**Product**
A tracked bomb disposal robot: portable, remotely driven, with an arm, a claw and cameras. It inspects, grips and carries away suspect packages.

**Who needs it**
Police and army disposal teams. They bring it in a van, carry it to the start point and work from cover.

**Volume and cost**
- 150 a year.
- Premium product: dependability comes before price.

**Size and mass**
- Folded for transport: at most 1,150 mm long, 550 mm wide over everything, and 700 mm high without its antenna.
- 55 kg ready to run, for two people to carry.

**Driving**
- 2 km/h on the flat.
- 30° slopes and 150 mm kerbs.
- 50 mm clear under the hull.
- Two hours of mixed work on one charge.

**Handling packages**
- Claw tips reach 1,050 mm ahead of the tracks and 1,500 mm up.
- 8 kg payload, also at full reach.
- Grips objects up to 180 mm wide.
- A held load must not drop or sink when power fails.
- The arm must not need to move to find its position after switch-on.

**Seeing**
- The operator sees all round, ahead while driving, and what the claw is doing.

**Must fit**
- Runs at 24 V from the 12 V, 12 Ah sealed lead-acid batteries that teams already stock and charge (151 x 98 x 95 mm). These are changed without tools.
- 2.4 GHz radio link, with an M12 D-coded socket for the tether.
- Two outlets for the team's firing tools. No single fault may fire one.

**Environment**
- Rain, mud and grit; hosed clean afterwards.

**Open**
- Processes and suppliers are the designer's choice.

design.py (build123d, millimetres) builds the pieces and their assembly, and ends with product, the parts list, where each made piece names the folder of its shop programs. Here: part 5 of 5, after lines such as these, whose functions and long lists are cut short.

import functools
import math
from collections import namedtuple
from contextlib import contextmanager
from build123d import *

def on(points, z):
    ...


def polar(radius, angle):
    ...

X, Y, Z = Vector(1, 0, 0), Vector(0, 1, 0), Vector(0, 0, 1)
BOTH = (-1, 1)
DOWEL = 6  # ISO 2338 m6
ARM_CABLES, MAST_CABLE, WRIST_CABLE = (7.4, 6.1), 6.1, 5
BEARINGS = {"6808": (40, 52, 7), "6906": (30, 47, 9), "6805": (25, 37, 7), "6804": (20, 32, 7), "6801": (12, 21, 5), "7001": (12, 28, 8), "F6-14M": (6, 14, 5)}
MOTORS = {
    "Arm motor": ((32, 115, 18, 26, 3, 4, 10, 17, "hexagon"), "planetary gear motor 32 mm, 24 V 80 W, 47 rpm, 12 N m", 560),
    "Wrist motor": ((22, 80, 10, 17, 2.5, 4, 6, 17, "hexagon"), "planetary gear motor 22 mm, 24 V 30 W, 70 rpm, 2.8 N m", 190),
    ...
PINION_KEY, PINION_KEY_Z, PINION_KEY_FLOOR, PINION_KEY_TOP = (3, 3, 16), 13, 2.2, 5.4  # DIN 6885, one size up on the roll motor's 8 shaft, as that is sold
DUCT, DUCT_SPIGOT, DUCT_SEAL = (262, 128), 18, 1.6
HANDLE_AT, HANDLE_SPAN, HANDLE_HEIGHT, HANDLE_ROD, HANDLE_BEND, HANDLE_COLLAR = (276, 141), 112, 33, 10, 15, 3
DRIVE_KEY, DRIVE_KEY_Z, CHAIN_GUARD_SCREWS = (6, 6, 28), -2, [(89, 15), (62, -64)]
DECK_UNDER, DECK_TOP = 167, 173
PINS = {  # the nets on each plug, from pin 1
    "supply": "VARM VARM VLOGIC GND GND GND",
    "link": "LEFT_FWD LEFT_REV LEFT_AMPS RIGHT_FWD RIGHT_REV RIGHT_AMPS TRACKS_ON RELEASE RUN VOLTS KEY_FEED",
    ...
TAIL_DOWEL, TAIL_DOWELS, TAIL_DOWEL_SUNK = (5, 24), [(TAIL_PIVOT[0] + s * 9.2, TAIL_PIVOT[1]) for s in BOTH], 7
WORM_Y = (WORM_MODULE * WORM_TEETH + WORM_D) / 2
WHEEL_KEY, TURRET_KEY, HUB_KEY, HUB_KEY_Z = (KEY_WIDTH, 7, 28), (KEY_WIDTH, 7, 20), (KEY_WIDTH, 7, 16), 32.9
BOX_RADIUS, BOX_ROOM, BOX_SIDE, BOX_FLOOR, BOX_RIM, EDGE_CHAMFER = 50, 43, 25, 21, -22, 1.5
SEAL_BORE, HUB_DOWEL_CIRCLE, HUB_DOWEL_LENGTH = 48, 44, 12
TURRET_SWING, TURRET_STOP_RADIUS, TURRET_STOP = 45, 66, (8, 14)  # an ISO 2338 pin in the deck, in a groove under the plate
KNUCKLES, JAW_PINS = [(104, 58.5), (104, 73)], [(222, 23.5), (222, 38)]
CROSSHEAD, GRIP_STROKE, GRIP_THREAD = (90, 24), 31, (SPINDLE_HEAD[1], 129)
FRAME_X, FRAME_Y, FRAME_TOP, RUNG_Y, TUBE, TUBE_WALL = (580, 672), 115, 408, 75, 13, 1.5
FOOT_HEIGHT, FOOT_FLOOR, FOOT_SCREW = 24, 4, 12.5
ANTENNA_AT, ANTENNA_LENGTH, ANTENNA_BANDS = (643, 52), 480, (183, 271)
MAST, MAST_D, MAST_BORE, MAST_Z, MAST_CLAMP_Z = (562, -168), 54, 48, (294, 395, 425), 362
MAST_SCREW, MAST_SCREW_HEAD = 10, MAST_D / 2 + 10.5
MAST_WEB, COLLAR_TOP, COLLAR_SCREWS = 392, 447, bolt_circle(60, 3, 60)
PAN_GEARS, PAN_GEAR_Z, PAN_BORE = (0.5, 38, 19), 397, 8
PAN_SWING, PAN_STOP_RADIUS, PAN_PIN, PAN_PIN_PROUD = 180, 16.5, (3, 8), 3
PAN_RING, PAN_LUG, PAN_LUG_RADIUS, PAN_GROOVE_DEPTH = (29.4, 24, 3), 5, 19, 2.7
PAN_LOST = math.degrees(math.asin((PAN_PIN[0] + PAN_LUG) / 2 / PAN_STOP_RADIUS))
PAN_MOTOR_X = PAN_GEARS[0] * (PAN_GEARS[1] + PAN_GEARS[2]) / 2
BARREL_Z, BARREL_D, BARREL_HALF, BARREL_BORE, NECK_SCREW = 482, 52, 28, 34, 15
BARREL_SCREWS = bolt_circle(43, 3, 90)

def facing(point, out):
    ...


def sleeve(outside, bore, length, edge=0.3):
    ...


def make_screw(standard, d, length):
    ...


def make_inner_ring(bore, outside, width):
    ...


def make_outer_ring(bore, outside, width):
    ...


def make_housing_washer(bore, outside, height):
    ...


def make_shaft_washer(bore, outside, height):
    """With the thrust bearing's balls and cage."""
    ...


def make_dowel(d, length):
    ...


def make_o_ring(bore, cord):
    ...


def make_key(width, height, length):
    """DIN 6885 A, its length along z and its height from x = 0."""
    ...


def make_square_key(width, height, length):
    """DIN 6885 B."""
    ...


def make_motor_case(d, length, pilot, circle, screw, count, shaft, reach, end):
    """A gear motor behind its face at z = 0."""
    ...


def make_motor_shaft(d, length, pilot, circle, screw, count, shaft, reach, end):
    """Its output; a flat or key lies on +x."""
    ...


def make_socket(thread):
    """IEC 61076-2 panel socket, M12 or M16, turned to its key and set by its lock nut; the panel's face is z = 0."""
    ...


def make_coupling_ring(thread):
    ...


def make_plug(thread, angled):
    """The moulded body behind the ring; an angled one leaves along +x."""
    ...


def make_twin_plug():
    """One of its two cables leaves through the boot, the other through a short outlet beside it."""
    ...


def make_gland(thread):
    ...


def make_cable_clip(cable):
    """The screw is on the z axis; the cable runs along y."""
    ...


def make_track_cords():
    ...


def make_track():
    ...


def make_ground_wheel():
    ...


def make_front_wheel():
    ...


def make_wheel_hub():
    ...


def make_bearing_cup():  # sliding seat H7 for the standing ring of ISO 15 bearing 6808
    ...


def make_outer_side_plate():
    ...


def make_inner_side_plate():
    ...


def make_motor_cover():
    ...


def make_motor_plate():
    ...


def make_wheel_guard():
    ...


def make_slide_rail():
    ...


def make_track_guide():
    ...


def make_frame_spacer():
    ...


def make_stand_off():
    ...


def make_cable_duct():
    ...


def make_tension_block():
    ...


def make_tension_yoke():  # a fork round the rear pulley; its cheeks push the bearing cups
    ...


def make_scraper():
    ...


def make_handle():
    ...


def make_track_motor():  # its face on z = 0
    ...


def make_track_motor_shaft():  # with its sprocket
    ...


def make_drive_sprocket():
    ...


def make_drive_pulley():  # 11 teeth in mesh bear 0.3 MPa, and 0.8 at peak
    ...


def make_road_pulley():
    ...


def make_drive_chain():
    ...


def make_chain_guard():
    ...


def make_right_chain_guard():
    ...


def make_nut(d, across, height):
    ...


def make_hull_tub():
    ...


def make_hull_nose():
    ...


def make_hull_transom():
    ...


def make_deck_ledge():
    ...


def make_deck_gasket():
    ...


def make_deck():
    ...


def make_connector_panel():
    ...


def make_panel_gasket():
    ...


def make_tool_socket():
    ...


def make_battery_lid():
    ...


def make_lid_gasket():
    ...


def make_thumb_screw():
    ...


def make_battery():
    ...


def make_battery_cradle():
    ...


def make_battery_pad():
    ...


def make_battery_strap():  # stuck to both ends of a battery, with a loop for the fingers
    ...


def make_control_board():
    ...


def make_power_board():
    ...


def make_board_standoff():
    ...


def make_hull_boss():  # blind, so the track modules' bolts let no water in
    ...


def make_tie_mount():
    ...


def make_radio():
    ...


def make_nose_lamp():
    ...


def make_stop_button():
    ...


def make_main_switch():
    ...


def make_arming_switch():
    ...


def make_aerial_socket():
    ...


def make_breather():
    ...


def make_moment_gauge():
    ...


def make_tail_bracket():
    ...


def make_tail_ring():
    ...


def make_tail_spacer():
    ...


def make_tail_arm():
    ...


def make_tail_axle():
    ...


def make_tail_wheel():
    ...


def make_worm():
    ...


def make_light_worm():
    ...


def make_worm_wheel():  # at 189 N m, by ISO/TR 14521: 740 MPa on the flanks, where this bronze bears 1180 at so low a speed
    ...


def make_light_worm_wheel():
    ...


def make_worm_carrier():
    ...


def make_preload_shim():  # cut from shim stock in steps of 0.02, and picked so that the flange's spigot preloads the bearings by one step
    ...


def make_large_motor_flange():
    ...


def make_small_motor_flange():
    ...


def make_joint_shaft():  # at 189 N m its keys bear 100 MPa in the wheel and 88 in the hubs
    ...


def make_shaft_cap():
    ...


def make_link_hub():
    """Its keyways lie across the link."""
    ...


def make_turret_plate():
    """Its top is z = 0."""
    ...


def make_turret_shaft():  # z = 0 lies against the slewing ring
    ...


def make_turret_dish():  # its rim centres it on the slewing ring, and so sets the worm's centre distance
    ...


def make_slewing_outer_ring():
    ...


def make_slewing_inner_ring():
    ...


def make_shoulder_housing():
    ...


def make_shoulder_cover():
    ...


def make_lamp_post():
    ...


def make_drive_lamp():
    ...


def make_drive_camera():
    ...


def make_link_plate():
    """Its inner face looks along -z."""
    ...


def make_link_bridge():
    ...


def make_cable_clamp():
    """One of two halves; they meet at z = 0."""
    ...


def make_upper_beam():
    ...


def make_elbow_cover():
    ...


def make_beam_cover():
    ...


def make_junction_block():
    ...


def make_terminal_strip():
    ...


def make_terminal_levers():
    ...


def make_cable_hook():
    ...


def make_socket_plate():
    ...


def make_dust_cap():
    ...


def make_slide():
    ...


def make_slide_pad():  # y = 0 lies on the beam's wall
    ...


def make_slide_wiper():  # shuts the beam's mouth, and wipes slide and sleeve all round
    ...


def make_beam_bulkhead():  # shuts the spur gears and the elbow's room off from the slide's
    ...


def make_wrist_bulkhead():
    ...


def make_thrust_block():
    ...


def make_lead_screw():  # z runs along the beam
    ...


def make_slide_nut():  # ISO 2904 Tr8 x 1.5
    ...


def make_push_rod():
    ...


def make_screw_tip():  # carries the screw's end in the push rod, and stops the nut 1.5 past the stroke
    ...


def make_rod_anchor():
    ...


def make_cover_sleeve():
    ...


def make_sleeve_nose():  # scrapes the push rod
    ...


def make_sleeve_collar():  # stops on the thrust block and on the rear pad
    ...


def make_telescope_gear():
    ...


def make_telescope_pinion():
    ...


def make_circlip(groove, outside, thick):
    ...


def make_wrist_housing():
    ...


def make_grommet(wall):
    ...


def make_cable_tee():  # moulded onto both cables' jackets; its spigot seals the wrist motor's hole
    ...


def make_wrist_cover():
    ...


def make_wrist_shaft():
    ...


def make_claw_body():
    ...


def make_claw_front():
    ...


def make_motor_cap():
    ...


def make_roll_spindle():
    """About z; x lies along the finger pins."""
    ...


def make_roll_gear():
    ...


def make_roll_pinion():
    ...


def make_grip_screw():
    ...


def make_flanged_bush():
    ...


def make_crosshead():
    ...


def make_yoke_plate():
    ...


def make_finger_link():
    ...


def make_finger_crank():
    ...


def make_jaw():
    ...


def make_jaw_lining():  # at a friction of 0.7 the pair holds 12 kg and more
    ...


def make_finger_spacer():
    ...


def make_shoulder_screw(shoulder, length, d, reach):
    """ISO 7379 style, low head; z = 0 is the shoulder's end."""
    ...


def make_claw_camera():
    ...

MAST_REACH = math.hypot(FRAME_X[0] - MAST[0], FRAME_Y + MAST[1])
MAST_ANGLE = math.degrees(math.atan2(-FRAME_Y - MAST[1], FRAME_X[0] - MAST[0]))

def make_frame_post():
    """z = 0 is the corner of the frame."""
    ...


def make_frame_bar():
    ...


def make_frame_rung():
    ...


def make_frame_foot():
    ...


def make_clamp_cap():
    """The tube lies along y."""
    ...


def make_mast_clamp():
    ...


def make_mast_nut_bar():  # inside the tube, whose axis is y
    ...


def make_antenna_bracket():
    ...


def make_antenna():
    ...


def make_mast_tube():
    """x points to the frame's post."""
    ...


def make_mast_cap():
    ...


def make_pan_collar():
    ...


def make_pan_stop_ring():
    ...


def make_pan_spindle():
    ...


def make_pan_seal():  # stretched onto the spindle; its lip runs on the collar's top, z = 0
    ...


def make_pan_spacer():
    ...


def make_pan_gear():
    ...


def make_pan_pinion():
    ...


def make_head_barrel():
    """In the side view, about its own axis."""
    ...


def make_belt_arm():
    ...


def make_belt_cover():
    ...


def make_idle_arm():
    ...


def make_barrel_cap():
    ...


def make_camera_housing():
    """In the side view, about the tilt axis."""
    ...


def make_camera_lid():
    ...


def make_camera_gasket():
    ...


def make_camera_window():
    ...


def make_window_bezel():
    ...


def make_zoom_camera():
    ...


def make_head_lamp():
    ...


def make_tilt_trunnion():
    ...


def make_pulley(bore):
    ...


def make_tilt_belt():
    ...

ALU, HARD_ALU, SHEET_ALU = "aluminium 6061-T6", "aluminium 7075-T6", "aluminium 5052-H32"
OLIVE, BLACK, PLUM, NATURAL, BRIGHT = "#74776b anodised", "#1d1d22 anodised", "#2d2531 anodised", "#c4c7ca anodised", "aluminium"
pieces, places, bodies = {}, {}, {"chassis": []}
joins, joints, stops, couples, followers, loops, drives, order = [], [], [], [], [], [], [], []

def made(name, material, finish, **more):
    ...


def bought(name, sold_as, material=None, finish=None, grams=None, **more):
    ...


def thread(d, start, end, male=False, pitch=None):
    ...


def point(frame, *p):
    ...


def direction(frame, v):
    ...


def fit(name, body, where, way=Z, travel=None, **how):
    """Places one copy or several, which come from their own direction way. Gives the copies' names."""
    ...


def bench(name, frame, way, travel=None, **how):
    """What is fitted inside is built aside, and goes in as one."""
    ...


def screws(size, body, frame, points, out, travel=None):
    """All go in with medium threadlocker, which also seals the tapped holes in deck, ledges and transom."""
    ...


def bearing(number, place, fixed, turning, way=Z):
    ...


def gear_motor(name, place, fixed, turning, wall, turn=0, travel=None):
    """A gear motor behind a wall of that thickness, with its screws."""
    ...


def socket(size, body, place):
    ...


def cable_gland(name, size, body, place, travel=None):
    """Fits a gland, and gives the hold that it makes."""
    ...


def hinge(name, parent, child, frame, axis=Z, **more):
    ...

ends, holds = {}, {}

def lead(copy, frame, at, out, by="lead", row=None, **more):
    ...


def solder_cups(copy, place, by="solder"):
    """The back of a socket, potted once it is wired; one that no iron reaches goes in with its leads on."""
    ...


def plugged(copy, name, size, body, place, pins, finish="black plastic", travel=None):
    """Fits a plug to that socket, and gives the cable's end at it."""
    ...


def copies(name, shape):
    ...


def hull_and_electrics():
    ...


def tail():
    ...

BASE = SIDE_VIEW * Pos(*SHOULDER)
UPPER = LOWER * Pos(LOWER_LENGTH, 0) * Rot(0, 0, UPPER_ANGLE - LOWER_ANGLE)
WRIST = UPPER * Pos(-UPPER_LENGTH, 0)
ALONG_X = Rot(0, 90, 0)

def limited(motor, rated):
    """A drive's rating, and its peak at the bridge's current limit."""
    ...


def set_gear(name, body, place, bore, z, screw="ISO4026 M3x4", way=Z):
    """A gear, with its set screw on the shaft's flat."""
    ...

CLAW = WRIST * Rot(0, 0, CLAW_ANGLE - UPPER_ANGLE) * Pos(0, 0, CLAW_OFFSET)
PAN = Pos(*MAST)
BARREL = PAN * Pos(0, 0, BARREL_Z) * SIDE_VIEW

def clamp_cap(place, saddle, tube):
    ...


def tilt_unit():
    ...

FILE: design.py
def camera_head(clamp):
    """Collar, spindle, arms, belt cover and barrel cap go on with flange sealant."""
    mast = PAN * Rot(0, 0, MAST_ANGLE)
    motor_axis = mast * Pos(-PAN_MOTOR_X, 0)
    fit(made("Mast tube", ALU, BLACK), "chassis", mast)
    fit(made("Mast nut bar", ALU, BRIGHT), "chassis", clamp * Pos(0, 0, -MAST_REACH), -Y)
    saddle = fit(made("Mast clamp", ALU, BLACK), "chassis", clamp)
    screws("ISO4762 M4x20", "chassis", clamp, [(0, s * MAST_SCREW, MAST_SCREW_HEAD - MAST_REACH) for s in BOTH], Z)
    mesh = (MAST_ANGLE * PAN_GEARS[1] + 180) % 360 / PAN_GEARS[2]
    motor = gear_motor("Pan motor", motor_axis * Pos(0, 0, MAST_WEB) * Rot(0, 0, 90), "chassis", "pan motor", 4, mesh - 90)
    ends["pan"] = lead(motor[0], motor_axis, (0, 0, MAST_WEB - MOTORS["Pan motor"][0][1]), -Z, row=Y)
    pinion = set_gear("Pan pinion", "pan motor", motor_axis * Pos(0, 0, PAN_GEAR_Z) * Rot(0, 0, mesh), 3, 9, "ISO4026 M2.5x3")
    screws("ISO4026 M4x5", "chassis", mast, [(32.5, 0, PAN_GEAR_Z + 9)], X)
    with bench("pan head", PAN, Z):
        tilt_unit()
        spindle = fit(made("Pan spindle", HARD_ALU, BLACK), "head", PAN, -Z)
        pin = fit(bought("Pan stop pin", "ISO2338 {}x{}".format(*PAN_PIN)), "head", PAN * Pos(PAN_STOP_RADIUS, 0, COLLAR_TOP + 0.5 - PAN_PIN_PROUD), -Z)
        joins.append([pin, spindle, "press"])
        screws("ISO10642 M4x16", "head", PAN, [(0, s * NECK_SCREW, COLLAR_TOP + 0.5) for s in BOTH], -Z)
        joins.append([fit(bought("Pan seal", "V-ring VA-40, NBR", "rubber NBR", "black rubber", 4), "head", PAN * Pos(0, 0, COLLAR_TOP), -Z), spindle, "press"])
        with bench("pan collar", PAN, -Z):
            collar = fit(made("Pan collar", ALU, BLACK), "chassis", mast)
            screws("ISO7380 M3x6", "chassis", mast, on(COLLAR_SCREWS, COLLAR_TOP), Z)
            ring = fit(made("Pan stop ring", HARD_ALU, BRIGHT), "pan stop", PAN * Pos(0, 0, COLLAR_TOP - PAN_GROOVE_DEPTH))
            for z, way in ((MAST_Z[2] - 5, -Z), (COLLAR_TOP - 5, Z)):
                joins.append([bearing("6801", PAN * Pos(0, 0, z), "chassis", "head", way)[0], collar, "press"])
                if way.Z < 0:
                    fit(made("Pan spacer", ALU, BRIGHT), "head", PAN * Pos(0, 0, MAST_Z[2]))
        fit(bought("Pan shim", "shim ring 12 x 14.6 x 0.5", "steel", "steel", 0.2), "head", PAN * Pos(0, 0, MAST_Z[2] - 5.5), -Z)
        gear = set_gear("Pan gear", "head", PAN * Pos(0, 0, PAN_GEAR_Z), 12, 14.25, "ISO4026 M3x3", -Z)
    screws("ISO4762 M3x35", "chassis", mast, on(COLLAR_SCREWS, MAST_Z[1]), -Z)
    cap = BARREL * Pos(0, 0, -BARREL_HALF - 6)
    fit(made("Barrel cap", ALU, BLACK, threads=[thread(8, (0, 0, -18), (0, 0, -15))]), "head", cap, -Z)
    screws("ISO7380 M3x30", "head", cap, on(BARREL_SCREWS, -18), -Z)
    holds["barrel"] = cable_gland("Head gland", 8, "head", cap * facing((0, 0, -18), -Z))
    place = PAN * Location(Plane((0, 0, MAST_Z[0] - 4), X, -Z))
    with bench("mast cap", PAN, -Z):
        fit(made("Mast cap", ALU, BLACK), "chassis", mast * Pos(0, 0, MAST_Z[0]))
        inlet = socket(12, "chassis", place)
    for s in BOTH:
        screws("ISO7380 M3x8", "chassis", mast, [(s * MAST_D / 2, 0, MAST_Z[0] + 5)], s * X)
    ends["mast cups"], ends["mast plug"] = solder_cups(inlet, place), plugged(inlet, "Small plug", 12, "chassis", place, 12)
    hinge("camera pan", "chassis", "head", PAN * Pos(0, 0, COLLAR_TOP), range=[-PAN_SWING, PAN_SWING])
    hinge("pan stop", "chassis", "pan stop", PAN * Pos(0, 0, COLLAR_TOP - PAN_GROOVE_DEPTH / 2), range=[-PAN_LOST, PAN_LOST])
    followers.append({"joint": "pan stop", "between": [ring, pin], "pushed": True})
    hinge("pan motor", "chassis", "pan motor", motor_axis * Pos(0, 0, MAST_WEB))
    couples.append({"follows": "pan motor", "drive": "camera pan", "ratio": -PAN_GEARS[1] / PAN_GEARS[2], "between": [pinion, gear]})
    drives.append({"joint": "camera pan", "by": motor, **limited("PAN", 1), "speed": 30})
    return saddle


def rear_frame():
    for x in FRAME_X:
        for s in BOTH:
            foot = Pos(x, s * FRAME_Y, DECK_TOP) * Rot(0, 0, 90 - 90 * s)
            fit(made("Frame foot", ALU, OLIVE), "chassis", foot)
            screws("ISO4762 M4x20", "chassis", foot, [(k * FOOT_SCREW, 0, 6) for k in BOTH], Z)
    with bench("rear frame", Pos(), Z):
        tube = lambda name: made(name, "mild steel S235", "#1b1c28 paint")
        bars = [fit(tube("Frame bar"), "chassis", Location(Plane((FRAME_X[0], 0, FRAME_TOP), -Z, Y)))]
        rungs = fit(tube("Frame rung"), "chassis", [Pos(sum(FRAME_X) / 2, s * RUNG_Y, FRAME_TOP) * ALONG_X for s in BOTH])
        bars.append(fit(tube("Frame bar"), "chassis", Location(Plane((FRAME_X[1], 0, FRAME_TOP), -Z, Y)), -Y))
        joins.extend([rung, bar, "weld"] for rung in rungs for bar in bars)  # TIG, in a jig
        posts = []
        for x, bar in zip(FRAME_X, bars):
            posts += fit(tube("Frame post"), "chassis", [Pos(x, s * FRAME_Y, FRAME_TOP) * Rot(0, 0, -90 * s) for s in BOTH], -Z)
            joins.extend([post, bar, "weld"] for post in posts[-2:])
        holds["post"] = {"tie": posts[-1], "at": [FRAME_X[1], FRAME_Y - TUBE / 2 - 2, 280], "along": [0, 0, 1]}
        place = Location(Plane((FRAME_X[0], -FRAME_Y, MAST_CLAMP_Z), polar(1, MAST_ANGLE + 90), polar(1, MAST_ANGLE)))
        with bench("camera head", place, -Z):
            saddle = camera_head(place)
        clamp_cap(place, saddle, posts[0])
        place = Location(Plane((ANTENNA_AT[0], RUNG_Y, FRAME_TOP), -Y, -Z))
        clamp_cap(place, fit(made("Antenna bracket", ALU, BLACK), "chassis", place, -Z), rungs[1])
        place = Pos(*ANTENNA_AT, FRAME_TOP + 15)
        aerial = fit(bought("Antenna", "omnidirectional antenna 2.4 GHz, 50 ohm, M12 stud with SMA socket", "PA6-GF30", "black plastic", 130, threads=[thread(12, (0, 0, 0), (0, 0, -14), True)]), "chassis", place)
        ends["antenna"] = lead(aerial, place, (0, 0, -14), -Z, "SMA")
    for s in BOTH:
        screws("ISO4026 M4x5", "chassis", Pos(), [(x, s * (FRAME_Y + TUBE / 2 + 5), DECK_TOP + 16) for x in FRAME_X], s * Y)


def tree(joints):
    """The joints, each after the one that carries it."""
    parent = {j["moves"]: j["on"] for j in joints}
    depth = lambda body: 1 + depth(parent[body]) if body in parent else 0
    return sorted(joints, key=lambda j: depth(j["on"]))


# ---------------------------------------------------------------- wiring
# +24V    two 12 V 12 Ah batteries in series, charged out of the hull, through the 30 A breaker switch to the power board; over 27.2 V the bridges brake by shorting, and feed nothing back
# VM      24 V behind the contactor: both track bridges (50 A parts; 7.5 A, 19 A peak, a self-resetting 15 A breaker each)
# STOP    24 V from VLOGIC through the stop button: the contactor's coil, the track bridges' enable, the arming key (0.5 A fuse), and the brakes (0.3 A each), which close without it
# VARM    24 V, 15 A breaker, from VM: shoulder and elbow bridges (4 A, 5.2 A peak, a resettable fuse each), seven bridges that limit their own current
# VLOGIC  24 V, 5 A breaker: 2 A converters for +5V (processor, inclinometer, moment gauge), +12V (radio), the lamps and VOUTSIDE
# VOUTSIDE 12 V for cameras and encoders, with a resettable fuse, a diode and a clamp on each branch: ARM, BASE, MAST, CAMERA and EXTRA
# VFIRE   24 V, isolated, live only with the stop released, the key turned, and both processor and radio arming it; the key's lamp and the processor then show it
#         each tool outlet is shorted and cut off at both poles until processor and radio both fire it
# BUS     one RS-485 pair reads the absolute encoders of all nine gear motors, so the ranges and the load's moment are kept without homing
# Tracks and brakes: their own leads. Turret: its own lead. Shoulder: base cable. Pan, tilt, zoom camera, head lamp: mast cable.
# Elbow (two contacts a pole), telescope, wrist, roll and grip: arm cable 1. Their encoders, claw camera and both tools: arm cable 2. The wrist cable goes on to the tee, which feeds the wrist motor and the claw cable.
AMPS = {"LEFT": 15, "RIGHT": 15, "VARM": 7.5, "VLOGIC": 2, "SHOULDER": 2, "ELBOW": 2, "TURRET": 1.3, "TELESCOPE": 1.3, "WRIST": 1.3, "ROLL": 0.7, "GRIP": 1.1, "PAN": 0.2, "TILT": 0.2, "STOP": 0.7, "KEY": 0.25, "KEY_FEED": 0.25,
        "BRAKE": 0.3, "TOOL_1": 1, "TOOL_2": 1, "RETURN_1": 1, "RETURN_2": 1, "ARM_12V": 0.4, "MAST_12V": 0.4, "BASE_12V": 0.1, "CAMERA_12V": 0.2, "EXTRA_12V": 0.25, "+12V": 0.8, "LAMPS": 0.5, "HEAD_LAMP": 0.5, "GND": 1}  # in each wire
BATTERY_AMPS, SUPPLY_RETURN_AMPS = 30, 5.7
COLOURS = "white brown green yellow grey pink blue red black violet orange turquoise".split()  # by pin
TETHER, STOP = "TD+ TD- RD+ RD-", "VLOGIC STOP"
TETHER_PINS, LAMP_PINS = "TD+ RD+ TD- RD-", (1, 3)  # M12 to IEC 61076-2-101: Ethernet on the D code, supply and return on the A code
CLAW_CAMERA_NETS, ZOOM_NETS = "ARM_12V GND CLAW_VIDEO GND", "MAST_12V ZOOM_TX ZOOM_VIDEO GND"
DATA_PAIR, VIDEO_PAIR, TOOL_PAIR = ("1x2x0.08 robot cable", 1.9), ("1x2x0.08 screened PTFE cable", 2.2), ("1x2x0.14 PTFE cable", 2.2)
PAIRS = {"BUS_P": DATA_PAIR, "CLAW_VIDEO": VIDEO_PAIR, "ZOOM_VIDEO": DATA_PAIR, "TOOL_1": TOOL_PAIR, "TOOL_2": TOOL_PAIR}  # each is twisted with the next pin's wire


def amps(net):
    return AMPS.get(net.removesuffix("_A").removesuffix("_B"), 0.02)


def motor_nets(name, supply="ARM_12V"):
    return f"{name}_A {name}_B {supply} GND BUS_P BUS_N"


def strands(source, nets, targets, size, heavy=None):
    """A wire to each pin of each target, from the least used pin of its net at the source."""
    pins, wires = list(enumerate(nets.split(), 1)), []
    used = {k: 0 for k, _ in pins}
    wanted = [(end, k, net) for end, names in targets.items() for k, net in enumerate(names.split(), 1)]
    for end, k, net in wanted + [w for w in wanted if w[2] != "GND" and nets.split().count(w[2]) > sum(v[2] == w[2] for v in wanted)]:
        pin = min((p for p, n in pins if n == net), key=used.get)
        used[pin] += 1
        wires.append([net, f"{source}.{pin}", f"{end}.{k}", (heavy if heavy and amps(net) > 1.5 else size) + ("" if "black" in size else " " + COLOURS[(pin - 1) % 12]), amps(net)])
    return wires


def paired(wires):
    """Bus, video and firing lines as pair cables, and the wires that stay single."""
    singles, cables, wires = [], [], iter(wires)
    for wire in wires:
        if wire[0] in PAIRS:
            (kind, d), (source, pin), (target, to) = PAIRS[wire[0]], wire[1].split("."), wire[2].split(".")
            cores = [[net, str(int(pin) + k), str(int(to) + k), COLOURS[k], wire[4]] for k, net in enumerate((wire[0], next(wires)[0]))]
            cables.append({"kind": kind, "d": d, "from": source, "to": target, "cores": cores})
        else:
            singles.append(wire)
    return {"wires": singles, **({"cables": cables} if cables else {})}


def harness(name, runs, after=None, **content):
    named = [s for run in runs for s in (run["via"] if isinstance(run, dict) else run) if isinstance(s, str)]
    return {"name": name, **({"after": after} if after else {}), "ends": {s: ends[s] for s in named if s in ends}, "holds": {s: holds[s] for s in named if s in holds}, "runs": runs, **content}


def loom(name, run, nets, size, after=None, cover="braid", far_nets=None):
    wires = strands(run[0], nets, {run[-1]: far_nets or nets}, size)
    return harness(name, [{"via": run, "cover": cover}], after, **(paired(wires) if cover == "braid" else {"wires": wires}))


def cable(name, run, kind, d, nets="", after=None, far_pins=None):
    cores = {"cores": [[net, str(k), str(far_pins[k - 1] if far_pins else k), COLOURS[k - 1], amps(net)] for k, net in enumerate(nets.split(), 1)]} if nets else {"amps": 0.2}
    return harness(name, [run], after, cables=[{"kind": kind, "d": d, "from": run[0], "to": run[-1], **cores}])


def hull_wiring():
    for board, names in (("Power", "battery, stop, left, right, supply, link"), ("Control", "supply, link, arm 1, arm 2, base, mast, lamp, camera, turret, radio, nose, arming, accessory")):
        ends.update({f"{board.lower()} {name}": {"board": f"{board} board-1", "ref": f"J{k}"} for k, name in enumerate(names.split(", "), 1)})
    for side in ("left", "right"):
        ends[f"power {side}"].update(fitted_in_place=True, keyed="marked L and R")
    ends["control arm 1"]["keyed"], ends["control mast"]["keyed"] = "marked ARM", "marked MAST"
    ends["control gauge"] = {"board": "Control board-1", "ref": "J15"}
    holds["poles"] = {"at": [482, 86, 132], "along": [1, 0, 0]}
    fat, fine, bare_hull, open_hull = "AWG12 silicone", "AWG24 silicone", "Battery cradle-1", "Deck gasket-1"
    for name in ("battery 1-", "battery 2+"):
        ends[name]["after"] = open_hull
    hanging = {"arm 1": [165, [424, -36, 140], [452, -40, 138]], "arm 2": [180, [410, 30, 145], [380, -5, 140]], "base": [190, [352, -34, 145], [300, -70, 135]], "mast": [150, [405, -70, 145], [400, -66, 122]],
               "lamp": [155, [352, -70, 145], [340, -84, 120]], "camera": [175, [362, 54, 150], [346, 10, 130]]}
    supply = loom("Supply link", ["power supply", 95, [408, 7, 128], "control supply"], PINS["supply"], "AWG16 silicone", open_hull, cover="ties")
    for wire in supply["wires"]:
        if wire[0] == "GND":
            wire[-1] = SUPPLY_RETURN_AMPS
    holds["accessory fork"] = {"at": [380, -54, 124], "along": [0, 0, 1]}
    return [
        harness("Battery link", [["battery 1+", 70, [660, 0, 164], "battery 2-"]], open_hull, wires=[["+12V_CELL", "battery 1+.1", "battery 2-.1", fat + " blue", BATTERY_AMPS]]),
        harness("Battery leads", [["battery 2+", 52, [662, 76, 149], "Main switch"], ["Main switch", 80, [660, 92, 132], [648, 112, 140], "plus rear", 92, "plus front", 65, [500, 110, 140], "poles"],
                                  ["battery 1-", 95, [660, -92, 152], [648, -112, 138], "minus rear", 92, "minus front", 245, [492, -100, 136], [488, 0, 138], [494, 68, 134], "poles", 39, "power battery"]], bare_hull,
                wires=[["BATTERY", "battery 2+.1", "Main switch.1", fat + " red", BATTERY_AMPS], ["+24V", "Main switch.2", "power battery.2", fat + " red", BATTERY_AMPS], ["GND", "battery 1-.1", "power battery.1", fat + " black", BATTERY_AMPS]]),
        loom("Stop loop", ["Stop button", 66, [660, 95, 85], [648, 113, 81], "stop rear", 103, "stop front", 140, [492, 106, 90], [486, 45, 104], "power stop"], STOP, "AWG22 silicone", bare_hull, cover="twisted"),
        loom("Tether lead", ["tether cups", 275, [672, -10, 96], [664, 90, 99], [640, 110, 106], "tether rear", 76, "tether middle", 81, "tether front", 150, [345, 104, 104], [334, 56, 112], "radio tether"], TETHER_PINS, "AWG26 PTFE", bare_hull, cover="twisted", far_nets=TETHER),
        cable("Aerial lead", ["Aerial socket", 158, [658, 40, 125], [670, 75, 102], [655, 110, 116], "coax rear", 113, "coax middle", 111, "coax front", 140, [345, 100, 138], [322, 72, 130], "radio aerial"], "coax RG316", 2.5, after=bare_hull),
        loom("Radio lead", ["control radio", 85, [303, 8, 118], "radio data"], PINS["radio"], fine, open_hull, cover="twisted"),
        supply,
        loom("Signal link", ["power link", 85, [445, 6, 115], "control link"], PINS["link"], fine, open_hull, cover="ties"),
        *(cable(f"{side.title()} track lead", [f"{side} motor", 122, [240, s * 184, 136], [DUCT[0], s * 162, DUCT[1]], f"{side} duct", length, *way, f"power {side}"], "4x1.5 PTFE cable", 6.7, PINS[f"{side} motor"], open_hull)
          for side, s, length, way in (("left", -1, 245, [[270, -30, 140], [335, 24, 138]]), ("right", 1, 168, [[290, 88, 142], [342, 82, 140]]))),
        loom("Nose lamp lead", ["Nose lamp", 120, [80, -90, 132], "nose", 92, "bow", 95, [275, -104, 106], "control nose"], PINS["lamp"], fine, open_hull, cover="twisted"),
        loom("Turret lead", ["turret", 175, [275, 40, 118], [268, 0, 122], "control turret"], PINS["turret"], fine, open_hull),
        loom("Arming lead", ["Arming switch", 135, [432, -20, 130], "control arming"], PINS["arming"], fine, open_hull, cover="twisted"),
        loom("Gauge lead", ["Moment gauge", 155, [250, -4, 158], [288, -18, 125], "control gauge"], PINS["gauge"], "AWG26 silicone", open_hull, cover="twisted"),
        harness("Accessory loom", [["control accessory", 50, "accessory fork", 85, [400, -62, 138], "accessory 1 cups"], ["accessory fork", 90, [370, -40, 138], "accessory 2 cups"]], open_hull,
                wires=strands("control accessory", PINS["accessory"], {f"accessory {k} cups": PINS["accessory"] for k in (1, 2)}, "AWG26 silicone")),
        *(loom(f"Deck loom, {name}", [f"deck {name} cups", length, *way, f"control {name}"], PINS[name], fine, open_hull) for name, (length, *way) in hanging.items()),
    ]


def outside_cables():
    arm_cable = lambda k, kind, *run: cable(f"Arm cable {k}", [f"deck arm {k} plug", *run, f"arm {k} plug"], kind, ARM_CABLES[k - 1], PINS[f"arm {k}"])
    for name, coding in (("deck arm 1 plug", "N"), ("arm 1 plug", "N"), ("deck arm 2 plug", "W"), ("arm 2 plug", "W"), ("deck lamp plug", "A"), ("Drive lamp", "A"), ("deck camera plug", "B"), ("Drive camera", "B")):
        ends[name]["keyed"] = f"key {coding}"
    return [
        arm_cable(1, "12x0.25 robot cable", 300, [290, -72, 205], [220, -62, 196], "base 1", 340, [75, -42, 197], [36, -62, 228], [50, -68, 272], [120, -64, 280], "link 1", 155, "elbow 1", 345, [450, -84, 280], [516, -100, 290], [522, -90, 346], [455, -67, 354]),
        arm_cable(2, "6x2x0.25 pair-screened robot cable", 330, [310, -14, 222], [260, -46, 212], [200, -40, 211], "base 2", 320, [85, -44, 210], [50, -70, 224], [58, -74, 256], [125, -65, 260], "link 2", 155, "elbow 2", 330, [440, -74, 262], [500, -82, 254], [520, -74, 305], [460, -63, 325]),
        cable("Base cable", ["deck base plug", 285, [300, -20, 192], [278, 26, 198], [280, 22, 254], [268, -32, 246], "base plug"], "4x2x0.25 pair-screened robot cable", 5.4, PINS["base"]),
        cable("Lamp cable", ["deck lamp plug", 260, [300, -86, 222], [274, -104, 290], [232, -90, 264], "Drive lamp"], "2x0.25 robot cable", 4, PINS["lamp"], far_pins=LAMP_PINS),
        cable("Camera cable", ["deck camera plug", 270, [304, 78, 222], [274, 96, 296], [232, 88, 264], "Drive camera"], "3x0.14 screened robot cable", 4.3, PINS["camera"]),
        cable("Mast cable", ["deck mast plug", 125, [475, -122, 190], [505, -130, 180], "deck 0", 82, "deck 1", 312, [672, -131, 176], [715, -132, 170], [735, -138, 203], [705, -155, 250], [655, -168, 266], "mast plug"], "6x2x0.25 pair-screened robot cable", MAST_CABLE, PINS["mast"]),
        cable("Antenna lead", ["antenna", 140, [655, 75, 340], "post", 170, [690, 80, 222], [713, 44, 190], "aerial outside"], "coax RG174", 2.8),
    ]


def arm_wiring():
    beam = lambda x, y, z: point(UPPER, x, WORM_Y + y, z)
    fine = "AWG26 silicone"
    claw_nets = f"ROLL_A ROLL_B GRIP_A GRIP_B {CLAW_CAMERA_NETS} BUS_P BUS_N"
    wrist_nets = f"{claw_nets} WRIST_A WRIST_B"
    for name, at, along in (("junction", beam(-160, 0, 36), Z), ("window", beam(-166, 10, 17), Vector(3, -1, 1.5).normalized()), ("outlets", beam(-222, 14, 15), X), ("tail", beam(-276, 12, 15), X), ("sockets", beam(-334, 7, 13), X)):
        holds[name] = {"at": at, "along": direction(UPPER, along)}
    holds["claw fork"] = {"at": point(CLAW, -58, -18, 0), "along": direction(CLAW, X)}
    targets = {"elbow": motor_nets("ELBOW"), "telescope": motor_nets("TELESCOPE"), "terminals": "TOOL_1 RETURN_1 TOOL_2 RETURN_2", "beam cups": wrist_nets, "spare cups": "TOOL_2 RETURN_2"}
    inside = strands("arm", f"{PINS['arm 1']} {PINS['arm 2']}", targets, "AWG26 PTFE", "AWG24 PTFE")
    for wire in inside:
        cups, pin = divmod(int(wire[1].split(".")[1]) - 1, 12)
        wire[1] = f"arm {cups + 1} cups.{pin + 1}"
    ends["wrist"].update(by="solder", pitch=1.5, after="@wrist gears")
    for name in ("arm 1 cups", "arm 2 cups", "beam cups", "spare cups", "terminals"):
        ends[name]["after"] = ends[name]["on"]  # soldered on the bench
    wrist_cable = "6x2x0.14 pair-screened robot cable"
    return [
        harness("Shoulder loom", [["base cups", 90, point(BASE, 122, -30, 13), point(BASE, 155, -32, 13), point(BASE, 167, -40, 6), "shoulder"]], ends["base cups"]["on"], wires=strands("base cups", PINS["base"], {"shoulder": motor_nets("SHOULDER", "BASE_12V")}, fine, "AWG24 silicone")),
        harness("Beam loom", [["arm 1 cups", 80, "junction"], ["arm 2 cups", 80, "junction", 25, "window", 31, "bulkhead", 27, "outlets", 55, "tail", 60, "sockets", 52, beam(-362, 3, 13), "beam cups"],
                              ["window", 29, "elbow"], ["outlets", 21, "terminals"], ["tail", 48, beam(-290, 6, 4), "telescope"], ["sockets", 20, "spare cups"]], "@terminals", **paired(inside)),
        cable("Wrist cable", ["beam plug", 400, [-5, -5, 420], [-32, 30, 412], [-35, 60, 370], [-20, 75, 330], [15, 55, 322], [25, 10, 330], [4, -15, 338], "neck", 14, "tee inlet"], wrist_cable, WRIST_CABLE, wrist_nets),
        cable("Claw cable", ["tee outlet", 360, [-48, -16, 270], [-62, -35, 190], [-100, -70, 172], [-128, -98, 220], "claw plug"], wrist_cable, WRIST_CABLE, claw_nets),
        cable("Claw camera cable", ["claw branch", 60, [-118, -102, 268], "claw camera"], "2x2x0.08 screened robot cable", 3.5, CLAW_CAMERA_NETS),
        loom("Wrist loom", ["tee spigot", 88, point(WRIST, 74, 32, 1), point(WRIST, 116, 32.5, 0), point(WRIST, 127, 39, -4), "wrist"], motor_nets("WRIST"), "AWG26 PTFE", "Cable tee-1", "twisted"),
        harness("Claw loom", [["claw cups", 19, "claw fork", 33, point(CLAW, -68, -9, 0), "grip"], ["claw fork", 35, point(CLAW, -68, -28, 0), "roll"]], "@fingers", wires=strands("claw cups", claw_nets, {"roll": motor_nets("ROLL"), "grip": motor_nets("GRIP")}, "AWG28 silicone")),
    ]


def head_wiring():
    lamp_nets, fine = "HEAD_LAMP GND", "AWG28 silicone black"
    camera_nets = f"{ZOOM_NETS} {lamp_nets}"
    holds["mast fork"] = {"at": point(PAN, 0, 0, 316), "along": [0, 0, 1]}
    holds["barrel fork"] = {"at": point(BARREL, 0, -13, -33), "along": [0, 1, 0]}
    for name in ("pan", "tilt"):
        ends[name].update(by="solder", pitch=1.5, after=ends[name]["on"])
    ends["jacket"] = {"by": "strip", "body": "head", "at": point(BARREL, 0, 0, -47), "along": direction(BARREL, Z)}
    inside = paired(strands("mast cups", PINS["mast"], {"pan": motor_nets("PAN", "MAST_12V"), "tilt": motor_nets("TILT", "MAST_12V"), "jacket": camera_nets}, fine))
    inside["cables"] += cable("", ["jacket", "camera plug"], "3x2x0.08 screened robot cable", 3.5, camera_nets)["cables"]
    return [
        harness("Head loom", [["mast cups", 22, "mast fork", 186, point(PAN, 0, 0, MAST_WEB), point(PAN, 0, 0, 458), point(BARREL, 0, -14, -12), "barrel fork", 22, "jacket"], ["mast fork", 31, "pan"], ["barrel fork", 32, point(BARREL, 7, -8, -43), "tilt"],
                              ["jacket", 8, "barrel", 190, [568, -92, 490], [590, -92, 525], [625, -108, 566], "camera plug"]], "Barrel cap-1", **inside),
        cable("Head lamp cable", ["lamp branch", 110, [630, -128, 595], [622, -145, 612], "head lamp"], "2x0.14 robot cable", 3.5, lamp_nets),
        loom("Zoom lead", ["camera cups", 32, "zoom"], ZOOM_NETS, fine, ends["camera cups"]["on"], cover="twisted"),
    ]


if __name__ == "__main__":
    hull_and_electrics()
    rear_frame()
    tail()
    assembly = Compound(children=[
        *copies("Hull tub", make_hull_tub()),  # Hull tub
        *copies("Hull nose", make_hull_nose()),  # Hull nose
        *copies("Hull transom", make_hull_transom()),  # Hull transom
        *copies("Deck ledge", make_deck_ledge()),  # Deck ledge

        *copies("Hull boss", make_hull_boss()),  # Hull boss
        *copies("Tie mount", make_tie_mount()),  # Tie mount
        *copies("Bearing cup", make_bearing_cup()),  # Bearing cup
        *copies("Inner side plate", make_inner_side_plate()),  # Inner side plate
        *copies("Bearing 6808 outer ring", make_outer_ring(*BEARINGS["6808"])),  # Bearing 6808 outer ring
        *copies("Bearing 6808 inner ring", make_inner_ring(*BEARINGS["6808"])),  # Bearing 6808 inner ring
        *copies("Tension yoke", make_tension_yoke()),  # Tension yoke
        *copies("Key 6x6x28", make_key(*DRIVE_KEY)),  # Key 6x6x28
        *copies("Drive sprocket", make_drive_sprocket()),  # Drive sprocket
        *copies("Drive pulley", make_drive_pulley()),  # Drive pulley
        *copies("Road pulley", make_road_pulley()),  # Road pulley
        *copies("Set screw M5x6", make_screw("ISO4026", 5, 6)),  # Set screw M5x6
        *copies("Wheel hub", make_wheel_hub()),  # Wheel hub
        *copies("Track motor", make_track_motor()),  # Track motor
        *copies("Track motor shaft", make_track_motor_shaft()),  # Track motor shaft
        *copies("Motor plate", make_motor_plate()),  # Motor plate
        *copies("Washer M5", sleeve(10, 5.3, 1, 0)),  # Washer M5
        *copies("Button screw M5x16", make_screw("ISO7380", 5, 16)),  # Button screw M5x16
        *copies("Drive chain", make_drive_chain()),  # Drive chain
        *copies("Chain guard", make_chain_guard()),  # Chain guard
        *copies("Right chain guard", make_right_chain_guard()),  # Right chain guard
        *copies("Thread forming screw", make_screw("ISO7380", 4, 16)),  # Thread forming screw
        *copies("Slide rail", make_slide_rail()),  # Slide rail
        *copies("Tension block", make_tension_block()),  # Tension block
        *copies("Nut M8", make_nut(8, 13, 6.8)),  # Nut M8
        *copies("Hexagon bolt M8x80", make_screw("ISO4017", 8, 80)),  # Hexagon bolt M8x80
        *copies("Frame spacer", make_frame_spacer()),  # Frame spacer
        *copies("Outer side plate", make_outer_side_plate()),  # Outer side plate
        *copies("Handle", make_handle()),  # Handle
        *copies("Handle collar", sleeve(16, 5.3, HANDLE_COLLAR, 0.5)),  # Handle collar
        *copies("Button screw M5x12", make_screw("ISO7380", 5, 12)),  # Button screw M5x12
        *copies("Motor cover", make_motor_cover()),  # Motor cover
        *copies("Wheel guard", make_wheel_guard()),  # Wheel guard
        *copies("Button screw M3x8", make_screw("ISO7380", 3, 8)),  # Button screw M3x8
        *copies("Button screw M4x16", make_screw("ISO7380", 4, 16)),  # Button screw M4x16
        *copies("Ground wheel", make_ground_wheel()),  # Ground wheel
        *copies("Washer M6", sleeve(12, 6.4, 1.6, 0)),  # Washer M6
        *copies("Hexagon bolt M6x25", make_screw("ISO4017", 6, 25)),  # Hexagon bolt M6x25
        *copies("Front wheel", make_front_wheel()),  # Front wheel
        *copies("Track guide", make_track_guide()),  # Track guide
        *copies("Cap screw M4x35", make_screw("ISO4762", 4, 35)),  # Cap screw M4x35
        *copies("Scraper", make_scraper()),  # Scraper
        *copies("Track", make_track()),  # Track
        *copies("Track cords", make_track_cords()),  # Track cords
        *copies("Washer M8", sleeve(16, 8.4, 1.6, 0)),  # Washer M8
        *copies("Hexagon bolt M8x100", make_screw("ISO4017", 8, 100)),  # Hexagon bolt M8x100
        *copies("Stand off", make_stand_off()),  # Stand off
        *copies("Cable duct", make_cable_duct()),  # Cable duct
        *copies("Duct seal", make_o_ring(18, 2)),  # Duct seal
        *copies("Duct gland", make_gland(12)),  # Duct gland
        *copies("Board standoff", make_board_standoff()),  # Board standoff
        *copies("Control board", make_control_board()),  # Control board
        *copies("Button screw M3x6", make_screw("ISO7380", 3, 6)),  # Button screw M3x6
        *copies("Sealing washer M3", sleeve(7.5, 3.05, 1, 0)),  # Sealing washer M3
        *copies("Power board", make_power_board()),  # Power board
        *copies("Radio", make_radio()),  # Radio
        *copies("Sealing washer M4", sleeve(9, 4.05, 1, 0)),  # Sealing washer M4
        *copies("Button screw M4x10", make_screw("ISO7380", 4, 10)),  # Button screw M4x10
        *copies("Nose lamp", make_nose_lamp()),  # Nose lamp
        *copies("Stop button", make_stop_button()),  # Stop button
        *copies("Main switch", make_main_switch()),  # Main switch
        *copies("Aerial socket", make_aerial_socket()),  # Aerial socket
        *copies("Socket M12", make_socket(12)),  # Socket M12
        *copies("Dust cap", make_dust_cap()),  # Dust cap
        *copies("Breather", make_breather()),  # Breather
        *copies("Battery cradle", make_battery_cradle()),  # Battery cradle
        *copies("Battery", make_battery()),  # Battery
        *copies("Battery strap", make_battery_strap()),  # Battery strap
        *copies("Deck gasket", make_deck_gasket()),  # Deck gasket
        *copies("Deck", make_deck()),  # Deck
        *copies("Moment gauge", make_moment_gauge()),  # Moment gauge
        *copies("Tool socket", make_tool_socket()),  # Tool socket
        *copies("Button screw M5x10", make_screw("ISO7380", 5, 10)),  # Button screw M5x10
        *copies("Panel gasket", make_panel_gasket()),  # Panel gasket
        *copies("Connector panel", make_connector_panel()),  # Connector panel
        *copies("Arming switch", make_arming_switch()),  # Arming switch
        *copies("Button screw M4x12", make_screw("ISO7380", 4, 12)),  # Button screw M4x12
        *copies("Socket M16", make_socket(16)),  # Socket M16
        *copies("Large plug ring", make_coupling_ring(16)),  # Large plug ring
        *copies("Large plug", make_plug(16, angled=True)),  # Large plug
        *copies("Small plug ring", make_coupling_ring(12)),  # Small plug ring
        *copies("Small plug", make_plug(12, angled=True)),  # Small plug
        *copies("Turret seal", make_o_ring(90, 2.5)),  # Turret seal
        *copies("Turret stop pin", make_dowel(*TURRET_STOP)),  # Turret stop pin
        *copies("Shoulder housing", make_shoulder_housing()),  # Shoulder housing
        *copies("Bearing 6906 outer ring", make_outer_ring(*BEARINGS["6906"])),  # Bearing 6906 outer ring
        *copies("Bearing 6906 inner ring", make_inner_ring(*BEARINGS["6906"])),  # Bearing 6906 inner ring
        *copies("Bearing 6805 outer ring", make_outer_ring(*BEARINGS["6805"])),  # Bearing 6805 outer ring
        *copies("Bearing 6805 inner ring", make_inner_ring(*BEARINGS["6805"])),  # Bearing 6805 inner ring
        *copies("Shaft shim", sleeve(29, 25.05, 1.5, 0)),  # Shaft shim
        *copies("Worm carrier", make_worm_carrier()),  # Worm carrier
        *copies("Worm", make_worm()),  # Worm
        *copies("Light worm", make_light_worm()),  # Light worm
        *copies("Dowel 6x8", make_dowel(DOWEL, 8)),  # Dowel 6x8
        *copies("Preload shim", make_preload_shim()),  # Preload shim
        *copies("Bearing 7001 outer ring", make_outer_ring(*BEARINGS["7001"])),  # Bearing 7001 outer ring
        *copies("Bearing 7001 inner ring", make_inner_ring(*BEARINGS["7001"])),  # Bearing 7001 inner ring
        *copies("Large motor flange", make_large_motor_flange()),  # Large motor flange
        *copies("Arm motor", make_motor_case(*MOTORS["Arm motor"][0])),  # Arm motor
        *copies("Arm motor shaft", make_motor_shaft(*MOTORS["Arm motor"][0])),  # Arm motor shaft
        *copies("Countersunk screw M3x10", make_screw("ISO10642", 3, 10)),  # Countersunk screw M3x10
        *copies("Countersunk screw M4x12", make_screw("ISO10642", 4, 12)),  # Countersunk screw M4x12
        *copies("Worm wheel", make_worm_wheel()),  # Worm wheel
        *copies("Joint shaft", make_joint_shaft()),  # Joint shaft
        *copies("Square key 8x7x28", make_square_key(*WHEEL_KEY)),  # Square key 8x7x28
        *copies("Key 8x7x28", make_key(*WHEEL_KEY)),  # Key 8x7x28
        *copies("Countersunk screw M4x10", make_screw("ISO10642", 4, 10)),  # Countersunk screw M4x10
        *copies("Shoulder cover", make_shoulder_cover()),  # Shoulder cover
        *copies("Countersunk screw M2x8", make_screw("ISO10642", 2, 8)),  # Countersunk screw M2x8
        *copies("Square key 8x7x16", make_square_key(*HUB_KEY)),  # Square key 8x7x16
        *copies("Key 8x7x20", make_key(*TURRET_KEY)),  # Key 8x7x20
        *copies("Hub seal", make_o_ring(SEAL_BORE, 2)),  # Hub seal
        *copies("Link hub", make_link_hub()),  # Link hub
        *copies("Shaft cap", make_shaft_cap()),  # Shaft cap
        *copies("Dowel 6x12", make_dowel(DOWEL, HUB_DOWEL_LENGTH)),  # Dowel 6x12
        *copies("Cable clamp", make_cable_clamp()),  # Cable clamp
        *copies("Button screw M4x30", make_screw("ISO7380", 4, 30)),  # Button screw M4x30
        *copies("Upper beam", make_upper_beam()),  # Upper beam
        *copies("Beam grommet", make_grommet(BOX_SIDE - BOX_FLOOR)),  # Beam grommet
        *copies("Junction block", make_junction_block()),  # Junction block
        *copies("Cable hook", make_cable_hook()),  # Cable hook
        *copies("Socket plate", make_socket_plate()),  # Socket plate
        *copies("Slide pad", make_slide_pad()),  # Slide pad
        *copies("Countersunk screw M3x8", make_screw("ISO10642", 3, 8)),  # Countersunk screw M3x8
        *copies("Thrust block", make_thrust_block()),  # Thrust block
        *copies("Bearing F6-14M outer ring", make_housing_washer(*BEARINGS["F6-14M"])),  # Bearing F6-14M outer ring
        *copies("Bearing F6-14M inner ring", make_shaft_washer(*BEARINGS["F6-14M"])),  # Bearing F6-14M inner ring
        *copies("Screw bush", sleeve(8, 6.04, 4, 0.2)),  # Screw bush
        *copies("Beam bulkhead", make_beam_bulkhead()),  # Beam bulkhead
        *copies("Slide wiper", make_slide_wiper()),  # Slide wiper
        *copies("Wrist bulkhead", make_wrist_bulkhead()),  # Wrist bulkhead
        *copies("Button screw M5x6", make_screw("ISO7380", 5, 6)),  # Button screw M5x6
        *copies("Telescope motor", make_motor_case(*MOTORS["Telescope motor"][0])),  # Telescope motor
        *copies("Telescope motor shaft", make_motor_shaft(*MOTORS["Telescope motor"][0])),  # Telescope motor shaft
        *copies("Countersunk screw M2.5x8", make_screw("ISO10642", 2.5, 8)),  # Countersunk screw M2.5x8
        *copies("Lead screw", make_lead_screw()),  # Lead screw
        *copies("Screw shim", sleeve(8, 6.05, 0.5, 0)),  # Screw shim
        *copies("Telescope pinion", make_telescope_pinion()),  # Telescope pinion
        *copies("Set screw M3x4", make_screw("ISO4026", 3, 4)),  # Set screw M3x4
        *copies("Screw clip", make_circlip(5, 11, 0.7)),  # Screw clip
        *copies("Telescope gear", make_telescope_gear()),  # Telescope gear
        *copies("Slide nut", make_slide_nut()),  # Slide nut
        *copies("Push rod", make_push_rod()),  # Push rod
        *copies("Screw tip", make_screw_tip()),  # Screw tip
        *copies("Button screw M3x10", make_screw("ISO7380", 3, 10)),  # Button screw M3x10
        *copies("Cover sleeve", make_cover_sleeve()),  # Cover sleeve
        *copies("Sleeve nose", make_sleeve_nose()),  # Sleeve nose
        *copies("Sleeve collar", make_sleeve_collar()),  # Sleeve collar
        *copies("Rod anchor", make_rod_anchor()),  # Rod anchor
        *copies("Countersunk screw M3x20", make_screw("ISO10642", 3, 20)),  # Countersunk screw M3x20
        *copies("Button screw M4x6", make_screw("ISO7380", 4, 6)),  # Button screw M4x6
        *copies("Terminal levers", make_terminal_levers()),  # Terminal levers
        *copies("Terminal strip", make_terminal_strip()),  # Terminal strip
        *copies("Yellow plug ring", make_coupling_ring(12)),  # Yellow plug ring
        *copies("Yellow plug", make_plug(12, angled=True)),  # Yellow plug
        *copies("Straight plug ring", make_coupling_ring(16)),  # Straight plug ring
        *copies("Straight plug", make_plug(16, angled=False)),  # Straight plug
        *copies("Wrist housing", make_wrist_housing()),  # Wrist housing
        *copies("Small motor flange", make_small_motor_flange()),  # Small motor flange
        *copies("Wrist motor", make_motor_case(*MOTORS["Wrist motor"][0])),  # Wrist motor
        *copies("Wrist motor shaft", make_motor_shaft(*MOTORS["Wrist motor"][0])),  # Wrist motor shaft
        *copies("Light worm wheel", make_light_worm_wheel()),  # Light worm wheel
        *copies("Slide", make_slide()),  # Slide
        *copies("Weld nut", make_nut(5, 10, 4)),  # Weld nut
        *copies("Countersunk screw M5x14", make_screw("ISO10642", 5, 14)),  # Countersunk screw M5x14
        *copies("Cable clip", make_cable_clip(MAST_CABLE)),  # Cable clip
        *copies("Wrist clip", make_cable_clip(WRIST_CABLE)),  # Wrist clip
        *copies("Cable tee", make_cable_tee()),  # Cable tee
        *copies("Wrist shaft", make_wrist_shaft()),  # Wrist shaft
        *copies("Wrist circlip", make_circlip(23.9, 29, 1.2)),  # Wrist circlip
        *copies("Wrist cover", make_wrist_cover()),  # Wrist cover
        *copies("Claw body", make_claw_body()),  # Claw body
        *copies("Grip motor", make_motor_case(*MOTORS["Grip motor"][0])),  # Grip motor
        *copies("Grip motor shaft", make_motor_shaft(*MOTORS["Grip motor"][0])),  # Grip motor shaft
        *copies("Roll motor", make_motor_case(*MOTORS["Roll motor"][0])),  # Roll motor
        *copies("Roll motor shaft", make_motor_shaft(*MOTORS["Roll motor"][0])),  # Roll motor shaft
        *copies("Roll pinion", make_roll_pinion()),  # Roll pinion
        *copies("Key 3x3x16", make_key(*PINION_KEY)),  # Key 3x3x16
        *copies("Thrust washer", sleeve(27.9, 10, 1, 0)),  # Thrust washer
        *copies("Roll spindle", make_roll_spindle()),  # Roll spindle
        *copies("Flanged bush", make_flanged_bush()),  # Flanged bush
        *copies("Claw front", make_claw_front()),  # Claw front
        *copies("Bearing 6804 outer ring", make_outer_ring(*BEARINGS["6804"])),  # Bearing 6804 outer ring
        *copies("Bearing 6804 inner ring", make_inner_ring(*BEARINGS["6804"])),  # Bearing 6804 inner ring
        *copies("Key 4x4x12", make_key(4, 4, 12)),  # Key 4x4x12
        *copies("Roll gear", make_roll_gear()),  # Roll gear
        *copies("Spindle circlip", make_circlip(19, 23.6, 1.2)),  # Spindle circlip
        *copies("Grip screw", make_grip_screw()),  # Grip screw
        *copies("Countersunk screw M3x16", make_screw("ISO10642", 3, 16)),  # Countersunk screw M3x16
        *copies("Yoke plate", make_yoke_plate()),  # Yoke plate
        *copies("Finger link", make_finger_link()),  # Finger link
        *copies("Finger crank", make_finger_crank()),  # Finger crank
        *copies("Knuckle pin", sleeve(5, 0, 32)),  # Knuckle pin
        *copies("Finger spacer", make_finger_spacer()),  # Finger spacer
        *copies("Crosshead", make_crosshead()),  # Crosshead
        *copies("Crosshead pin", sleeve(4, 0, 22)),  # Crosshead pin
        *copies("Jaw pivot", make_shoulder_screw(5, 4.5, 4, 6)),  # Jaw pivot
        *copies("Jaw", make_jaw()),  # Jaw
        *copies("Jaw lining", make_jaw_lining()),  # Jaw lining
        *copies("Motor cap", make_motor_cap()),  # Motor cap
        *copies("Claw camera", make_claw_camera()),  # Claw camera
        *copies("Twin plug ring", make_coupling_ring(12)),  # Twin plug ring
        *copies("Twin plug", make_twin_plug()),  # Twin plug
        *copies("Cap screw M4x50", make_screw("ISO4762", 4, 50)),  # Cap screw M4x50
        *copies("Cap screw M5x50", make_screw("ISO4762", 5, 50)),  # Cap screw M5x50
        *copies("Elbow cover", make_elbow_cover()),  # Elbow cover
        *copies("Beam cover", make_beam_cover()),  # Beam cover
        *copies("Link plate", make_link_plate()),  # Link plate
        *copies("Link bridge", make_link_bridge()),  # Link bridge
        *copies("Button screw M5x18", make_screw("ISO7380", 5, 18)),  # Button screw M5x18
        *copies("Hexagon bolt M6x20", make_screw("ISO4017", 6, 20)),  # Hexagon bolt M6x20
        *copies("Turret plate", make_turret_plate()),  # Turret plate
        *copies("Countersunk screw M6x20", make_screw("ISO10642", 6, 20)),  # Countersunk screw M6x20
        *copies("Lamp post", make_lamp_post()),  # Lamp post
        *copies("Drive lamp", make_drive_lamp()),  # Drive lamp
        *copies("Countersunk screw M6x50", make_screw("ISO10642", 6, 50)),  # Countersunk screw M6x50
        *copies("Straight yellow plug ring", make_coupling_ring(12)),  # Straight yellow plug ring
        *copies("Straight yellow plug", make_plug(12, angled=False)),  # Straight yellow plug
        *copies("Drive camera", make_drive_camera()),  # Drive camera
        *copies("Slewing outer ring", make_slewing_outer_ring()),  # Slewing outer ring
        *copies("Slewing inner ring", make_slewing_inner_ring()),  # Slewing inner ring
        *copies("Turret shaft", make_turret_shaft()),  # Turret shaft
        *copies("Cap screw M5x30", make_screw("ISO4762", 5, 30)),  # Cap screw M5x30
        *copies("Turret dish", make_turret_dish()),  # Turret dish
        *copies("Cap screw M5x35", make_screw("ISO4762", 5, 35)),  # Cap screw M5x35
        *copies("Shaft end washer", sleeve(32, 8.4, 3, 0)),  # Shaft end washer
        *copies("Cap screw M8x16", make_screw("ISO4762", 8, 16)),  # Cap screw M8x16
        *copies("Countersunk screw M4x16", make_screw("ISO10642", 4, 16)),  # Countersunk screw M4x16
        *copies("Lid gasket", make_lid_gasket()),  # Lid gasket
        *copies("Battery lid", make_battery_lid()),  # Battery lid
        *copies("Battery pad", make_battery_pad()),  # Battery pad
        *copies("Thumb screw", make_thumb_screw()),  # Thumb screw
        *copies("Frame foot", make_frame_foot()),  # Frame foot
        *copies("Cap screw M4x20", make_screw("ISO4762", 4, 20)),  # Cap screw M4x20
        *copies("Frame bar", make_frame_bar()),  # Frame bar
        *copies("Frame rung", make_frame_rung()),  # Frame rung
        *copies("Frame post", make_frame_post()),  # Frame post
        *copies("Mast tube", make_mast_tube()),  # Mast tube
        *copies("Mast nut bar", make_mast_nut_bar()),  # Mast nut bar
        *copies("Mast clamp", make_mast_clamp()),  # Mast clamp
        *copies("Pan motor", make_motor_case(*MOTORS["Pan motor"][0])),  # Pan motor
        *copies("Pan motor shaft", make_motor_shaft(*MOTORS["Pan motor"][0])),  # Pan motor shaft
        *copies("Pan pinion", make_pan_pinion()),  # Pan pinion
        *copies("Set screw M2.5x3", make_screw("ISO4026", 2.5, 3)),  # Set screw M2.5x3
        *copies("Head barrel", make_head_barrel()),  # Head barrel
        *copies("Tilt motor", make_motor_case(*MOTORS["Tilt motor"][0])),  # Tilt motor
        *copies("Tilt motor shaft", make_motor_shaft(*MOTORS["Tilt motor"][0])),  # Tilt motor shaft
        *copies("Belt arm", make_belt_arm()),  # Belt arm
        *copies("Countersunk screw M3x12", make_screw("ISO10642", 3, 12)),  # Countersunk screw M3x12
        *copies("Camera housing", make_camera_housing()),  # Camera housing
        *copies("Camera window", make_camera_window()),  # Camera window
        *copies("Window bezel", make_window_bezel()),  # Window bezel
        *copies("Countersunk screw M2x6", make_screw("ISO10642", 2, 6)),  # Countersunk screw M2x6
        *copies("Zoom camera", make_zoom_camera()),  # Zoom camera
        *copies("Yellow twin plug ring", make_coupling_ring(12)),  # Yellow twin plug ring
        *copies("Yellow twin plug", make_twin_plug()),  # Yellow twin plug
        *copies("Camera lid", make_camera_lid()),  # Camera lid
        *copies("Camera gasket", make_camera_gasket()),  # Camera gasket
        *copies("Head lamp", make_head_lamp()),  # Head lamp
        *copies("Head lamp lens", sleeve(24, 0, 2)),  # Head lamp lens
        *copies("Tilt trunnion", make_tilt_trunnion()),  # Tilt trunnion
        *copies("Countersunk screw M2.5x6", make_screw("ISO10642", 2.5, 6)),  # Countersunk screw M2.5x6
        *copies("Idle arm", make_idle_arm()),  # Idle arm
        *copies("Tilt washer", sleeve(15, 8.1, 1.9, 0)),  # Tilt washer
        *copies("Tilt pivot", make_shoulder_screw(8, 10, 6, 6)),  # Tilt pivot
        *copies("Motor pulley", make_pulley(6)),  # Motor pulley
        *copies("Camera pulley", make_pulley(8)),  # Camera pulley
        *copies("Tilt belt", make_tilt_belt()),  # Tilt belt
        *copies("Belt cover", make_belt_cover()),  # Belt cover
        *copies("Pan spindle", make_pan_spindle()),  # Pan spindle
        *copies("Pan seal", make_pan_seal()),  # Pan seal
        *copies("Pan collar", make_pan_collar()),  # Pan collar
        *copies("Pan stop pin", make_dowel(*PAN_PIN)),  # Pan stop pin
        *copies("Pan stop ring", make_pan_stop_ring()),  # Pan stop ring
        *copies("Bearing 6801 outer ring", make_outer_ring(*BEARINGS["6801"])),  # Bearing 6801 outer ring
        *copies("Bearing 6801 inner ring", make_inner_ring(*BEARINGS["6801"])),  # Bearing 6801 inner ring
        *copies("Pan spacer", make_pan_spacer()),  # Pan spacer
        *copies("Pan shim", sleeve(14.6, 12.05, 0.5, 0)),  # Pan shim
        *copies("Pan gear", make_pan_gear()),  # Pan gear
        *copies("Set screw M3x3", make_screw("ISO4026", 3, 3)),  # Set screw M3x3
        *copies("Cap screw M3x35", make_screw("ISO4762", 3, 35)),  # Cap screw M3x35
        *copies("Barrel cap", make_barrel_cap()),  # Barrel cap
        *copies("Button screw M3x30", make_screw("ISO7380", 3, 30)),  # Button screw M3x30
        *copies("Head gland", make_gland(8)),  # Head gland
        *copies("Mast cap", make_mast_cap()),  # Mast cap
        *copies("Clamp cap", make_clamp_cap()),  # Clamp cap
        *copies("Antenna bracket", make_antenna_bracket()),  # Antenna bracket
        *copies("Antenna", make_antenna()),  # Antenna
        *copies("Set screw M4x5", make_screw("ISO4026", 4, 5)),  # Set screw M4x5
        *copies("Tail bracket", make_tail_bracket()),  # Tail bracket
        *copies("Tail ring", make_tail_ring()),  # Tail ring
        *copies("Cap screw M5x20", make_screw("ISO4762", 5, 20)),  # Cap screw M5x20
        *copies("Tail wheel pin", make_shoulder_screw(8, 10, 6, 11)),  # Tail wheel pin
        *copies("Tail spacer", make_tail_spacer()),  # Tail spacer
        *copies("Tail axle", make_tail_axle()),  # Tail axle
        *copies("Tail arm", make_tail_arm()),  # Tail arm
        *copies("Tail wheel", make_tail_wheel()),  # Tail wheel
        *copies("Tail dowel", make_dowel(*TAIL_DOWEL)),  # Tail dowel
        *copies("Cap screw M8x30", make_screw("ISO4762", 8, 30)),  # Cap screw M8x30
    ])
    product = {
        "name": "Tracked bomb disposal robot",
        "yearly": 150,
        "pieces": pieces, "bodies": bodies, "joins": joins, "joints": tree(joints), "stops": stops, "couples": couples, "followers": followers, "loops": loops, "drives": drives, "order": order,
        "harnesses": hull_wiring() + outside_cables() + arm_wiring() + head_wiring(),
        "tools": [{"on": "Jaw-1", "at": point(CLAW, JAW_PINS[0][0] + 20, 0, 0), "payload_kg": 8}],  # it stands with 8 kg to 940 ahead of the tracks and 16 kg to 550; level at full stroke it would tip from 6.3 kg, so the controller weighs the arm by the moment gauge, reads the slope, and stops every outward move at 80 % of the tipping moment
        "show": [
            {"move": {"left track": 360, "right track": 360, "shoulder": 60, "elbow": 70, "wrist": 120, "camera pan": 60}, "seconds": 1.5},
            {"move": {"shoulder": 150, "elbow": 135, "wrist": 195, "grip": GRIP_STROKE, "claw roll": 90, "camera tilt": -20, "camera pan": 0}, "seconds": 1.7},
            {"move": {"telescope": 165}, "seconds": 1},
            {"move": {"grip": 8}, "seconds": 0.6},
            {"move": {"shoulder": 90, "elbow": 105, "telescope": 40, "turret": 35, "camera pan": 25, "camera tilt": 10}, "seconds": 1.7},
        ],
        "spec": {"size": [1040, None, None], "grams": 58800, "volts": 24, "run_hours": 2},
    }
